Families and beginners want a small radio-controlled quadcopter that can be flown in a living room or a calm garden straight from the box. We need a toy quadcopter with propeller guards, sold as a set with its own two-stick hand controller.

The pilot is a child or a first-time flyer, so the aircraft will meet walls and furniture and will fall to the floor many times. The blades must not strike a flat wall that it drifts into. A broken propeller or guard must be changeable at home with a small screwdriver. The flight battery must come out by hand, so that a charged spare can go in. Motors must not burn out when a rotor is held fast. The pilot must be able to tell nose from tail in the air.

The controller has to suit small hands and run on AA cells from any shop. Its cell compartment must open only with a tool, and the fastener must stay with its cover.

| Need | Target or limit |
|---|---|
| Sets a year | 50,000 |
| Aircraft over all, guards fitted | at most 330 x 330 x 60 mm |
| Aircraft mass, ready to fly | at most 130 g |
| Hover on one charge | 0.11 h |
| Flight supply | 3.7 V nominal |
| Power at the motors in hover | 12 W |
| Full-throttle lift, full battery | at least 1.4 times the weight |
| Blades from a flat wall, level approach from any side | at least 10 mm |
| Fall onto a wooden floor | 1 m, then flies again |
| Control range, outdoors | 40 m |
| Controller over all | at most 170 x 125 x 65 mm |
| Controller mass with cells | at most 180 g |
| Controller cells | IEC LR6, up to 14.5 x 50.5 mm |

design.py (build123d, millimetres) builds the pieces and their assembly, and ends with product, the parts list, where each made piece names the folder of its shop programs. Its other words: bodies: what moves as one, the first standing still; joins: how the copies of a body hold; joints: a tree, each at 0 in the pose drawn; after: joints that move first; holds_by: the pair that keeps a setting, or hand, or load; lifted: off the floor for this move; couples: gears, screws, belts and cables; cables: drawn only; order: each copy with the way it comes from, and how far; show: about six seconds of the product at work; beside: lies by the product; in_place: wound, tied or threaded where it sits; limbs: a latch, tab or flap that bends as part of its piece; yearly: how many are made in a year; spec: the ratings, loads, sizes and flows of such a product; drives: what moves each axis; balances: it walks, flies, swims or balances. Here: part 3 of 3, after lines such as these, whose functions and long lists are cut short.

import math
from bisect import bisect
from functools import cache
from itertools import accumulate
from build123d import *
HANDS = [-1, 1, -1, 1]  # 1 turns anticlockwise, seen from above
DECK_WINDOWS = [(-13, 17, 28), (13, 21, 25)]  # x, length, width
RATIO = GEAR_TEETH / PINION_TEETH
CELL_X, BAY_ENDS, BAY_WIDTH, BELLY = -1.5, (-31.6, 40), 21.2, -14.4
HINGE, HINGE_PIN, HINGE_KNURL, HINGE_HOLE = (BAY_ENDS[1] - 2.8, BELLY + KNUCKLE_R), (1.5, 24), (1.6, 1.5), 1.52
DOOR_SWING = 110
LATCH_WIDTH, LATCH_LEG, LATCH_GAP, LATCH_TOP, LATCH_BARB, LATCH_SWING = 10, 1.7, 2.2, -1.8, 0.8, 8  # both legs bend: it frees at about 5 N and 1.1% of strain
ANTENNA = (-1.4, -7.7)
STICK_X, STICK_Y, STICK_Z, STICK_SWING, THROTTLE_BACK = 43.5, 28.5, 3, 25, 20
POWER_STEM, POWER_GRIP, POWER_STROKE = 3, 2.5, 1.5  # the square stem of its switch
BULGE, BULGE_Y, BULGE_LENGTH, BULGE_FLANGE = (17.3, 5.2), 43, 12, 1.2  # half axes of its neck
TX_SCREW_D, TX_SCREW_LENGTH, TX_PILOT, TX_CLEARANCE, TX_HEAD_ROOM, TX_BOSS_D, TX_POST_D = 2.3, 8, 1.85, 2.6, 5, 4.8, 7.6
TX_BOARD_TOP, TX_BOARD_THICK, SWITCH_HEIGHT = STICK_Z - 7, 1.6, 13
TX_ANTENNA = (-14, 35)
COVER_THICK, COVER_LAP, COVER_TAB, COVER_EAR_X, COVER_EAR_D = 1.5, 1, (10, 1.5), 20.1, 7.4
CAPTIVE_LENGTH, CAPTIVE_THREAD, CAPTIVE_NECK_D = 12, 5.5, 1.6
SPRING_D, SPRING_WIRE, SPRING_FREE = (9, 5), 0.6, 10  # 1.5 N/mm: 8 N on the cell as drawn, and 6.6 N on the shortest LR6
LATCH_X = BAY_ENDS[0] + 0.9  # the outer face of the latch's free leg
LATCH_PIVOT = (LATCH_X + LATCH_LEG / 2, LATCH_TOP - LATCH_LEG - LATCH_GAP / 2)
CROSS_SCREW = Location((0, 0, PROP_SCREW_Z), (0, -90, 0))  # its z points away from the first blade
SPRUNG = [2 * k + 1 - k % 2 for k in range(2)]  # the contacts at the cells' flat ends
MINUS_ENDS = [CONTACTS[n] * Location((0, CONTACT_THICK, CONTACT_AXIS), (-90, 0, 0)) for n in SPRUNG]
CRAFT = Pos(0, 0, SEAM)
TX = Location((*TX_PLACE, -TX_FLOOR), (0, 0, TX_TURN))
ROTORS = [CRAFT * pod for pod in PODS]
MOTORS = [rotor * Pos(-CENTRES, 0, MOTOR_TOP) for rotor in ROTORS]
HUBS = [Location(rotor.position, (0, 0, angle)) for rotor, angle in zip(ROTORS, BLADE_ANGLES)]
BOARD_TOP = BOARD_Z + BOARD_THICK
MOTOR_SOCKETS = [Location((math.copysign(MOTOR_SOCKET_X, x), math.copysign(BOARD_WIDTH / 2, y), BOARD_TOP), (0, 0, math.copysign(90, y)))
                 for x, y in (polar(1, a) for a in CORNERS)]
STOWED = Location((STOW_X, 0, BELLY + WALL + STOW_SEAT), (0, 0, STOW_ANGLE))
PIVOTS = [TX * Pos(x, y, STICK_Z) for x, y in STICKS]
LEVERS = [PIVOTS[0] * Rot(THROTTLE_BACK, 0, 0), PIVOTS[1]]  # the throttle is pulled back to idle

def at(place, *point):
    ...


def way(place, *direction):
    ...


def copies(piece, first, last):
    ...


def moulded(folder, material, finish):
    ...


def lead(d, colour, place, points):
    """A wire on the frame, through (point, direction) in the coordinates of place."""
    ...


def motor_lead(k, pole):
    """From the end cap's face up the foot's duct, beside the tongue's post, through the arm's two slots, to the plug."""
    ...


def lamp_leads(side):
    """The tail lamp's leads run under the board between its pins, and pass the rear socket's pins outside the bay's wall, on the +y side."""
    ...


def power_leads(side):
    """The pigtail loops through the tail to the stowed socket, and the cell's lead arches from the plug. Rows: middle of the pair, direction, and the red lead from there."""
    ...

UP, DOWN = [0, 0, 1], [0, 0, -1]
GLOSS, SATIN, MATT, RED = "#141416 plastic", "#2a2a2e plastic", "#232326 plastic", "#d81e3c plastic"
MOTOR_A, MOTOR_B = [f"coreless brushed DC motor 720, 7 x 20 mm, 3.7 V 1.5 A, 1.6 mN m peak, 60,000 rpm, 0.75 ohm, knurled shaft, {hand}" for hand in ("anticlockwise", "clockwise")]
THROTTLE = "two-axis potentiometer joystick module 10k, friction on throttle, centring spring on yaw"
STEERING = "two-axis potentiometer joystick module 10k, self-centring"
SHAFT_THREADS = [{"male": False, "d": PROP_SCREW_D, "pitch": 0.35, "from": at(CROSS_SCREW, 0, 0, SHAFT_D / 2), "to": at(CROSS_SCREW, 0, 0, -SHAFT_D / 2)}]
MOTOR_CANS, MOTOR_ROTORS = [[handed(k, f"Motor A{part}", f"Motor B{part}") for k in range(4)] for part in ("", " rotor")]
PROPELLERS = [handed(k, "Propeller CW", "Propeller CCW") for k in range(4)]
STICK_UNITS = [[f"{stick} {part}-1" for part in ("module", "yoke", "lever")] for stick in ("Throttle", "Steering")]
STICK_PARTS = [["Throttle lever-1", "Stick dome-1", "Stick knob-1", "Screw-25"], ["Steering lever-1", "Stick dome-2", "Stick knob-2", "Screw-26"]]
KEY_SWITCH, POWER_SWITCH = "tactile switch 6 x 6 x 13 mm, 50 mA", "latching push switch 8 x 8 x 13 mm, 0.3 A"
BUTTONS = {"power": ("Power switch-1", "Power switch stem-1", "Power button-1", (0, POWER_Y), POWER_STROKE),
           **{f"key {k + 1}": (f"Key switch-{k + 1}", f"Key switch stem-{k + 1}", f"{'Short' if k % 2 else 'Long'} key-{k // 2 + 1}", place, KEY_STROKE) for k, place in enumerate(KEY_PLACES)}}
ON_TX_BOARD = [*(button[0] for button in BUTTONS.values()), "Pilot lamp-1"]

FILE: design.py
TRANSMITTER = ["Transmitter bottom shell-1", "Transmitter top shell-1", "Cell cover-1", "Transmitter board-1", *copies("Cell contact", 1, 4), *copies("Cell spring", 1, 2), *copies("AA cell", 1, 2),
               *(copy for button in BUTTONS.values() for copy in button[1:3]), "Antenna cover-1", *STICK_UNITS[0][:2], *STICK_UNITS[1][:2], *ON_TX_BOARD, *STICK_PARTS[0], *STICK_PARTS[1],
               *copies("Transmitter screw", 1, 8), "Cover screw-1"]
KEY_CAPS = [cap for name, (_, _, cap, *_) in BUTTONS.items() if name != "power"]


def drive_groups(k):
    n = k + 1
    return [{"group": f"shaft {n}", "steps": [{"put": [f"Rotor shaft-{n}"]}, {"put": [f"Main gear-{n}"], "from": UP, "travel": 26}]},
            {"group": f"motor {n}", "steps": [{"put": [MOTOR_CANS[k], MOTOR_ROTORS[k]]}, {"put": [f"Pinion-{n}"], "from": UP, "travel": 6}]},
            {"group": f"pod {n}", "steps": [{"put": [f"Pod cover-{n}"]}, {"put": [f"Bush-{n + 4}"], "from": UP, "travel": 6}, {"put": [f"@motor {n}"], "from": UP, "travel": 26},
                                            {"put": [f"@shaft {n}"], "from": UP, "travel": 10}]}]


def stick_joints(k, side, names, forward):
    """The yoke tips forward in the module, and the lever leans sideways in the yoke."""
    module, yoke, lever = STICK_UNITS[k]
    hinge = {"type": "hinge", "at": at(PIVOTS[k], 0, 0, 0)}
    return [{"name": names[0], **hinge, "on": "frame", "moves": f"{side} yoke", "axis": way(LEVERS[k], -1, 0, 0), "range": forward, "holds_by": [yoke, module]},
            {"name": names[1], **hinge, "on": f"{side} yoke", "moves": f"{side} stick", "axis": way(LEVERS[k], 0, 1, 0), "range": [-STICK_SWING, STICK_SWING], "holds_by": [lever, yoke]}]


def spin(turns):
    return {f"rotor {k + 1}": hand * 360 * turns for k, hand in enumerate(HANDS)}


product = {
    "name": "Toy quadcopter with propeller guards and transmitter",
    "yearly": 50000,
    "pieces": {
        "Lower frame": moulded("lower_frame", "ABS", GLOSS),
        "Upper frame": moulded("upper_frame", "ABS", GLOSS),
        "Canopy": moulded("canopy", "ABS", GLOSS),
        "Battery door": moulded("battery_door", "ABS", GLOSS),
        "Pod cover": moulded("pod_cover", "ABS", GLOSS),
        "Pinion": moulded("pinion", "PA6", "white plastic"),
        "Main gear": moulded("main_gear", "acetal (POM)", "white plastic"),
        "Rotor shaft": {"folder": "rotor_shaft", "material": "cold-heading steel C10C", "finish": "blackened steel", "threads": SHAFT_THREADS},
        "Propeller CW": moulded("propeller_cw", "PP", MATT),
        "Propeller CCW": moulded("propeller_ccw", "PP", MATT),
        "Guard": moulded("guard", "PP", MATT),
        "Flight board": {"folder": "flight_board", "material": "FR4", "finish": "#1c6b3a plastic"},
        "Hinge pin": {"bought": "knurled pin 1.5 x 24, straight knurl at one end", "material": "stainless steel 304", "finish": "stainless steel", "grams": 0.33},
        "Screw": {"bought": "TAPPING 1.7x6"},
        "Propeller screw, thread lock": {"bought": "ISO7045 M1.6x5", "finish": "blackened steel"},  # bought with a locking patch; it takes the torque and the lift
        "Bush": {"bought": "flanged oil-filled sintered bronze bush 2.5 x 4 x 3", "material": "sintered bronze", "finish": "bronze", "grams": 0.18},
        "Motor A": {"bought": MOTOR_A, "material": "steel", "finish": "nickel", "grams": 2.8},
        "Motor A rotor": {"bought": MOTOR_A, "material": "steel", "finish": "steel", "grams": 0.6},
        "Motor B": {"bought": MOTOR_B, "material": "steel", "finish": "nickel", "grams": 2.8},
        "Motor B rotor": {"bought": MOTOR_B, "material": "steel", "finish": "steel", "grams": 0.6},
        "Flight battery": {"bought": "lithium-polymer battery 802040, 3.7 V 0.45 Ah 25C, with protection circuit, 42 x 20.5 x 8.2 over all, two leads", "finish": "aluminium", "grams": 12},
        "Cell pad": {"bought": "self-adhesive foam tape 12 x 1, 24 long", "material": "foam", "finish": "black rubber", "grams": 0.03},
        "Motor socket": {"bought": "keyed board socket, side entry, solid pins at 2.0 mm, 2 ways, 9 A", "material": "PA6", "finish": "white plastic", "grams": 0.25},
        "Motor plug": {"bought": "keyed plug, 2.0 mm, 2 ways, 9 A", "material": "PA6", "finish": "white plastic", "grams": 0.2},
        "Battery socket": {"bought": "keyed in-line battery socket BT2.0 on a 22 AWG pigtail, 2 ways, 9 A, 15 A peak", "material": "PA6", "finish": "white plastic", "grams": 0.3},
        "Battery plug": {"bought": "keyed battery plug BT2.0, 2 ways, 9 A, 15 A peak", "material": "PA6", "finish": "white plastic", "grams": 0.3},
        "Glue bead": {"bought": "epoxy resin glue", "material": "resin", "finish": "white plastic", "grams": 0.04},
        "Lamp socket": {"bought": "JST PH socket S4B-PH-K, 4 ways", "material": "PA6", "finish": "white plastic", "grams": 0.3},
        "Lamp plug": {"bought": "JST PH plug PHR-4, 4 ways", "material": "PA6", "finish": "white plastic", "grams": 0.2},
        "Nose lamp": {"bought": "LED 3", "finish": "clear"},
        "Tail lamp": {"bought": "LED 3", "finish": RED},
        "Transmitter bottom shell": moulded("bottom_shell", "ABS", SATIN),
        "Transmitter top shell": moulded("top_shell", "ABS", SATIN),
        "Cell cover": moulded("cell_cover", "ABS", SATIN),
        "Long key": moulded("long_key", "ABS", RED),
        "Short key": moulded("short_key", "ABS", RED),
        "Power button": moulded("power_button", "ABS", RED),
        "Antenna cover": moulded("antenna_cover", "ABS", RED),
        "Stick dome": moulded("stick_dome", "ABS", SATIN),
        "Stick knob": moulded("stick_knob", "ABS", GLOSS),
        "Cell contact": {"folder": "cell_contact", "material": "steel DC01", "finish": "nickel"},
        "Cell spring": {"bought": f"conical AA contact spring, nickel plated, wire {SPRING_WIRE}, {SPRING_D[0]} to {SPRING_D[1]} across, free length {SPRING_FREE}, 1.5 N/mm",
                        "material": "spring steel", "finish": "nickel", "grams": 0.2},
        "Transmitter board": {"folder": "transmitter_board", "material": "FR4", "finish": "#1c6b3a plastic"},
        "Transmitter screw": {"bought": "TAPPING 2.3x8"},
        "Cover screw": {"bought": "captive pan-head tapping screw 2.3 x 12, necked", "material": "steel", "finish": "zinc steel", "grams": 0.4,
                        "threads": [{"male": True, "d": TX_SCREW_D, "pitch": -0.8, "from": [0, 0, CAPTIVE_THREAD - CAPTIVE_LENGTH], "to": [0, 0, -CAPTIVE_LENGTH]}]},
        "AA cell": {"bought": "CELL AA"},
        "Key switch": {"bought": KEY_SWITCH, "finish": "black plastic", "grams": 0.25},
        "Key switch stem": {"bought": KEY_SWITCH, "finish": "black plastic", "grams": 0.12},
        "Power switch": {"bought": POWER_SWITCH, "finish": "grey plastic", "grams": 0.6},
        "Power switch stem": {"bought": POWER_SWITCH, "finish": "white plastic", "grams": 0.1},
        "Pilot lamp": {"bought": "red LED 4 mm on a spacer, 2 V 10 mA", "finish": RED, "grams": 0.4},
        "Throttle module": {"bought": THROTTLE, "finish": "zinc steel", "grams": 4},
        "Throttle yoke": {"bought": THROTTLE, "finish": "grey plastic", "grams": 0.2},
        "Throttle lever": {"bought": THROTTLE, "finish": "grey plastic", "grams": 0.6},
        "Steering module": {"bought": STEERING, "finish": "zinc steel", "grams": 4},
        "Steering yoke": {"bought": STEERING, "finish": "grey plastic", "grams": 0.2},
        "Steering lever": {"bought": STEERING, "finish": "grey plastic", "grams": 0.6},
    },
    "bodies": {
        "frame": ["Lower frame-1"],
        **{f"rotor {k + 1}": [f"Rotor shaft-{k + 1}", f"Main gear-{k + 1}", PROPELLERS[k], f"Propeller screw, thread lock-{k + 1}"] for k in range(4)},
        **{f"motor {k + 1}": [MOTOR_ROTORS[k], f"Pinion-{k + 1}"] for k in range(4)},
        "door": ["Battery door-1"],
        "left yoke": ["Throttle yoke-1"],
        "left stick": STICK_PARTS[0],
        "right yoke": ["Steering yoke-1"],
        "right stick": STICK_PARTS[1],
        **{name: [stem, cap] for name, (_, stem, cap, *_) in BUTTONS.items()},
    },
    "joins": [
        *[join for k, n in enumerate(range(1, 5)) for join in (
            [f"Bush-{n}", "Upper frame-1", "press"], [f"Bush-{n + 4}", f"Pod cover-{n}", "press"], [MOTOR_CANS[k], f"Pod cover-{n}", "press"],
            [f"Pinion-{n}", MOTOR_ROTORS[k], "press"], [f"Main gear-{n}", f"Rotor shaft-{n}", "press"],
            [f"Motor socket-{n}", "Flight board-1", "solder"], [f"Motor plug-{n}", f"Motor socket-{n}", "press"])],
        *[[f"{kind} plug-1", f"{kind} socket-1", "press"] for kind in ("Battery", "Lamp")],
        # All pins and wire ends are clipped to 1.1 mm under the flight board, which leaves 1 mm over the bay's roof
        ["Lamp socket-1", "Flight board-1", "solder"],
        ["Glue bead-1", "Flight board-1", "glue"],
        ["Hinge pin-1", "Lower frame-1", "press"],
        *[[copy, "Lower frame-1", "glue"] for copy in ("Nose lamp-1", "Tail lamp-1", "Cell pad-1")],
        *[[copy, "Transmitter board-1", "solder"] for copy in (*ON_TX_BOARD, "Throttle module-1", "Steering module-1", *copies("Cell contact", 1, 4))],
        # Each knob is screwed to its dome
        *[join for lever, dome, knob, _ in STICK_PARTS for join in ([dome, lever, "press"], [knob, dome, "rests"])],
        *[[copy, "Transmitter bottom shell-1", "rests"] for copy in ("Transmitter top shell-1", "Transmitter board-1", "Antenna cover-1")],
        *[[cap, stem, "rests" if cap in KEY_CAPS else "press"] for _, stem, cap, *_ in BUTTONS.values()],
        *[[f"Cell spring-{k + 1}", f"Cell contact-{n + 1}", "solder"] for k, n in enumerate(SPRUNG)],
        # The cells are held between plate and spring, and shut in by the screwed cover
        *[[copy, "Cell cover-1", "rests"] for copy in copies("AA cell", 1, 2)],
    ],
    # The springs of sticks, keys and power button, and the throttle's friction, lie inside the bought units that holds_by names.
    "joints": [
        *[{"name": f"rotor {k + 1}", "type": "hinge", "on": "frame", "moves": f"rotor {k + 1}", "at": at(ROTORS[k], 0, 0, 0), "axis": UP} for k in range(4)],
        *[{"name": f"motor {k + 1}", "type": "hinge", "on": "frame", "moves": f"motor {k + 1}", "at": at(MOTORS[k], 0, 0, 0), "axis": UP} for k in range(4)],
        {"name": "door", "type": "hinge", "on": "frame", "moves": "door", "at": at(CRAFT, HINGE[0], 0, HINGE[1]), "axis": [0, -1, 0], "range": [0, DOOR_SWING],
         "after": {"latch": LATCH_SWING}, "holds_by": ["Battery door-1", "Lower frame-1"], "lifted": True},
        *stick_joints(0, "left", ("throttle", "yaw"), [THROTTLE_BACK - STICK_SWING, THROTTLE_BACK + STICK_SWING]),
        *stick_joints(1, "right", ("pitch", "roll"), [-STICK_SWING, STICK_SWING]),
        *[{"name": name, "type": "slide", "on": "frame", "moves": name, "at": at(TX, *place, TX_BOARD_TOP), "axis": DOWN, "range": [0, stroke], "holds_by": [stem, switch]}
          for name, (switch, stem, _, place, stroke) in BUTTONS.items()],
    ],
    "limbs": [{"name": "latch", "of": "Battery door-1", "box": [[BAY_ENDS[0] - 1, -LATCH_WIDTH / 2 - 0.3, BELLY - 2], [LATCH_X + LATCH_LEG + 0.5, LATCH_WIDTH / 2 + 0.3, LATCH_PIVOT[1]]],
               "at": at(CRAFT, LATCH_PIVOT[0], 0, LATCH_PIVOT[1]), "axis": [0, -1, 0], "range": [0, LATCH_SWING]}],
    "couples": [{"follows": f"motor {n}", "drive": f"rotor {n}", "ratio": -RATIO, "between": [f"Pinion-{n}", f"Main gear-{n}"]} for n in range(1, 5)],
    # A motor gives 0.7 mN m for good and 1.4 at its current limit, less the gear's loss. A rotor takes 3.5 mN m at 4,570 rpm in hover,
    # and 5.6 mN m at 5,770 rpm on a full cell, where the four lift 1.6 times the weight.
    "drives": [{"joint": f"rotor {k + 1}", "by": [MOTOR_CANS[k], MOTOR_ROTORS[k]], "rated": 0.004, "peak": 0.008, "speed": 36000} for k in range(4)],
    "balances": True,
    "beside": TRANSMITTER,

    # VBAT: flight battery, 3.7 V: 3.7 A in hover, 7.1 A at full throttle, and 10 A for the half second in which all four speed up (the pack gives 11 A).
    #   It comes through the plug on its pigtail, which is the main switch. The pack is taken out to be charged on a USB lead
    #   Motors 1 to 4, 1.1 A each in hover, 1.8 A at full throttle and 2.5 A at their peak torque: VBAT and the drains of Q1 to Q4 (5 A), at the motor sockets (9 A);
    #   two leads up each foot and along its arm. A winding has 0.75 ohm, so a held rotor would draw 4.7 A.
    #   Nose and tail lamp, about 10 mA each: VBAT through a resistor, and Q5, at the lamp socket.
    # 3V0: regulator on the flight board, 40 mA: controller, gyro with accelerometer, and radio with its wire antenna.
    # Limit: the controller reads each motor's back-EMF at its drain, in a pause of that gate, and trims the duty to 2.5 A.
    # Stop: it takes all gates low when a driven motor gives no back-EMF for 0.2 s (a held rotor: 3.3 J, 2 K), until the throttle has been back at idle;
    #   and at idle throttle, on loss of the link and on a flat battery. Its firmware is no part of this design. Pull-downs hold the gates low at reset.
    # Transmitter: two AA cells, 3 V, 50 mA, through the cell contacts, a resettable fuse and the power switch to its step-up converter, which gives 3.3 V, 40 mA; sticks, keys, lamp and buzzer stand on its board.
    "cables": [
        *[motor_lead(k, pole) for k in range(4) for pole in (1, -1)],
        *[cable for side in (1, -1) for cable in (*lamp_leads(side), *power_leads(side))],
        lead(0.6, "white", CRAFT, [((*ANTENNA, BOARD_TOP), UP), ((DECK_WINDOWS[0][0] + 4, -7, 7), (-1, 0.2, 1)), ((DECK_WINDOWS[0][0], 9, 11.5), (0, 1, -0.2))]),
        lead(0.8, "white", TX, [((*TX_ANTENNA, TX_BOARD_TOP), UP), ((TX_ANTENNA[0] + 2.5, TX_ANTENNA[1] + 5, 0), (0.4, 1, 0)), ((5, BULGE_Y + 6.5, 0), (1, 0, 0))]),
    ],
    "order": [
        {"put": ["Lower frame-1"]},
        {"put": ["Nose lamp-1", "Tail lamp-1"], "from": UP, "travel": 12},
        {"group": "flight board", "steps": [
            {"put": ["Flight board-1"]},
            {"put": [*copies("Motor socket", 1, 4), "Lamp socket-1"], "from": UP, "travel": 6},
            {"put": ["Glue bead-1"], "in_place": "poured"}]},
        {"put": ["@flight board"], "from": UP, "travel": 12},
        {"put": copies("Screw", 23, 24), "from": UP, "travel": 10},
        {"put": ["Lamp plug-1"], "from": [-1, 0, 0], "travel": 8},
        *[group for k in range(4) for group in drive_groups(k)],
        # The pods stand on their feet in a nest. All leads are plugged in and pressed into their slots while the frame is open, and stay there as it is closed.
        *[{"put": [f"@pod {k + 1}"], "from": DOWN, "travel": 12} for k in range(4)],
        *[{"put": [f"Motor plug-{k + 1}"], "from": way(MOTOR_SOCKETS[k], 1, 0, 0), "travel": 8} for k in range(4)],
        {"group": "top", "steps": [
            {"put": ["Upper frame-1"]},
            {"put": ["Canopy-1"], "from": UP, "travel": 18},
            {"put": copies("Screw", 21, 22), "from": DOWN, "travel": 14},
            {"put": copies("Bush", 1, 4), "from": DOWN, "travel": 12}]},
        {"put": ["@top"], "from": UP, "travel": 32},
        {"put": copies("Screw", 1, 16), "from": DOWN, "travel": 30},
        {"put": copies("Guard", 1, 4), "from": UP, "travel": 20},
        {"put": copies("Screw", 17, 20), "from": UP, "travel": 20},
        {"put": PROPELLERS, "from": UP, "travel": 15},
        *[{"put": [f"Propeller screw, thread lock-{k + 1}"], "from": way(hub * CROSS_SCREW, 0, 0, 1), "travel": 8} for k, hub in enumerate(HUBS)],
        {"put": ["Cell pad-1"], "from": DOWN, "travel": 12},
        {"put": ["Flight battery-1"], "from": DOWN, "travel": 12},
        # The socket hangs out of the bay on its pigtail. It is plugged there, and the pair goes in past the hinge's line.
        {"group": "battery connector", "steps": [{"put": ["Battery socket-1"]}, {"put": ["Battery plug-1"], "from": way(STOWED, 1, 0, 0), "travel": 8}]},
        {"put": ["@battery connector"], "from": DOWN, "travel": 12},
        {"put": ["Battery door-1"], "path": [[LATCH_BARB + 0.1, 0, 0], [0, 0, -15]]},
        {"put": ["Hinge pin-1"], "from": [0, 1, 0], "travel": 28},
        {"group": "transmitter board", "steps": [
            {"put": ["Transmitter board-1"]},
            {"put": ["Pilot lamp-1"], "from": UP, "travel": 6},
            *[{"put": [switch, stem], "from": UP, "travel": 6} for switch, stem, *_ in BUTTONS.values()],
            {"put": ["Power button-1"], "from": UP, "travel": 8},
            *[{"put": unit, "from": UP, "travel": 6} for unit in STICK_UNITS],
            *[{"put": [f"Stick dome-{k + 1}"], "from": way(LEVERS[k], 0, 0, 1), "travel": 14} for k in range(2)]]},
        *[{"group": f"sprung contact {k + 1}", "steps": [{"put": [f"Cell contact-{n + 1}"]}, {"put": [f"Cell spring-{k + 1}"], "from": way(TX * MINUS_ENDS[k], 0, 0, 1), "travel": 6}]}
          for k, n in enumerate(SPRUNG)],
        {"group": "transmitter bottom", "steps": [
            {"put": ["Transmitter bottom shell-1"]},
            {"put": ["@transmitter board"], "from": UP, "travel": 25},
            {"put": copies("Transmitter screw", 5, 8), "from": UP, "travel": 30},
            {"put": [f"Cell contact-{n + 1}" for n in range(4) if n not in SPRUNG], "from": DOWN, "travel": 26},
            *[{"put": [f"@sprung contact {k + 1}"], "from": DOWN, "travel": 26} for k in range(2)]]},
        # The top shell lies face down while the keys are dropped into their windows, and until it is screwed shut.
        {"group": "transmitter", "steps": [
            {"put": ["Transmitter top shell-1"]},
            {"put": KEY_CAPS, "from": DOWN, "travel": 20},
            {"put": ["Antenna cover-1"], "from": DOWN, "travel": 15},
            {"put": ["@transmitter bottom"], "from": DOWN, "travel": 30},
            {"put": copies("Transmitter screw", 1, 4), "from": DOWN, "travel": 34},
            *[{"put": [copy], "from": way(LEVERS[k], 0, 0, 1), "travel": 12} for k in range(2) for copy in STICK_PARTS[k][2:]],
            {"put": copies("AA cell", 1, 2), "from": DOWN, "travel": 18},
            {"put": ["Cell cover-1"], "path": [way(TX, COVER_TAB[1] + 0.1, 0, 0), [0, 0, -12]]},
            {"put": ["Cover screw-1"], "from": DOWN, "travel": 16}]},
        {"put": ["@transmitter"], "from": UP, "travel": 60},
    ],
    "show": [
        {"move": {"power": POWER_STROKE}, "seconds": 0.3},
        {"move": {**spin(1), "throttle": 15}, "seconds": 1.2, "steady": True},
        {"move": {**spin(4), "throttle": 38}, "seconds": 1.3, "steady": True},
        {"move": {**spin(8), "pitch": 22}, "seconds": 1.2, "steady": True},
        {"move": {**spin(11), "pitch": 0, "roll": 22, "yaw": -15}, "seconds": 1.2, "steady": True},
        {"move": {**spin(12), "roll": 0, "yaw": 0, "throttle": 0}, "seconds": 1, "steady": True},
    ],
    "spec": {"grams": 100, "volts": 3.7, "watts": 12, "run_hours": 0.11, "use": "toy"},
}
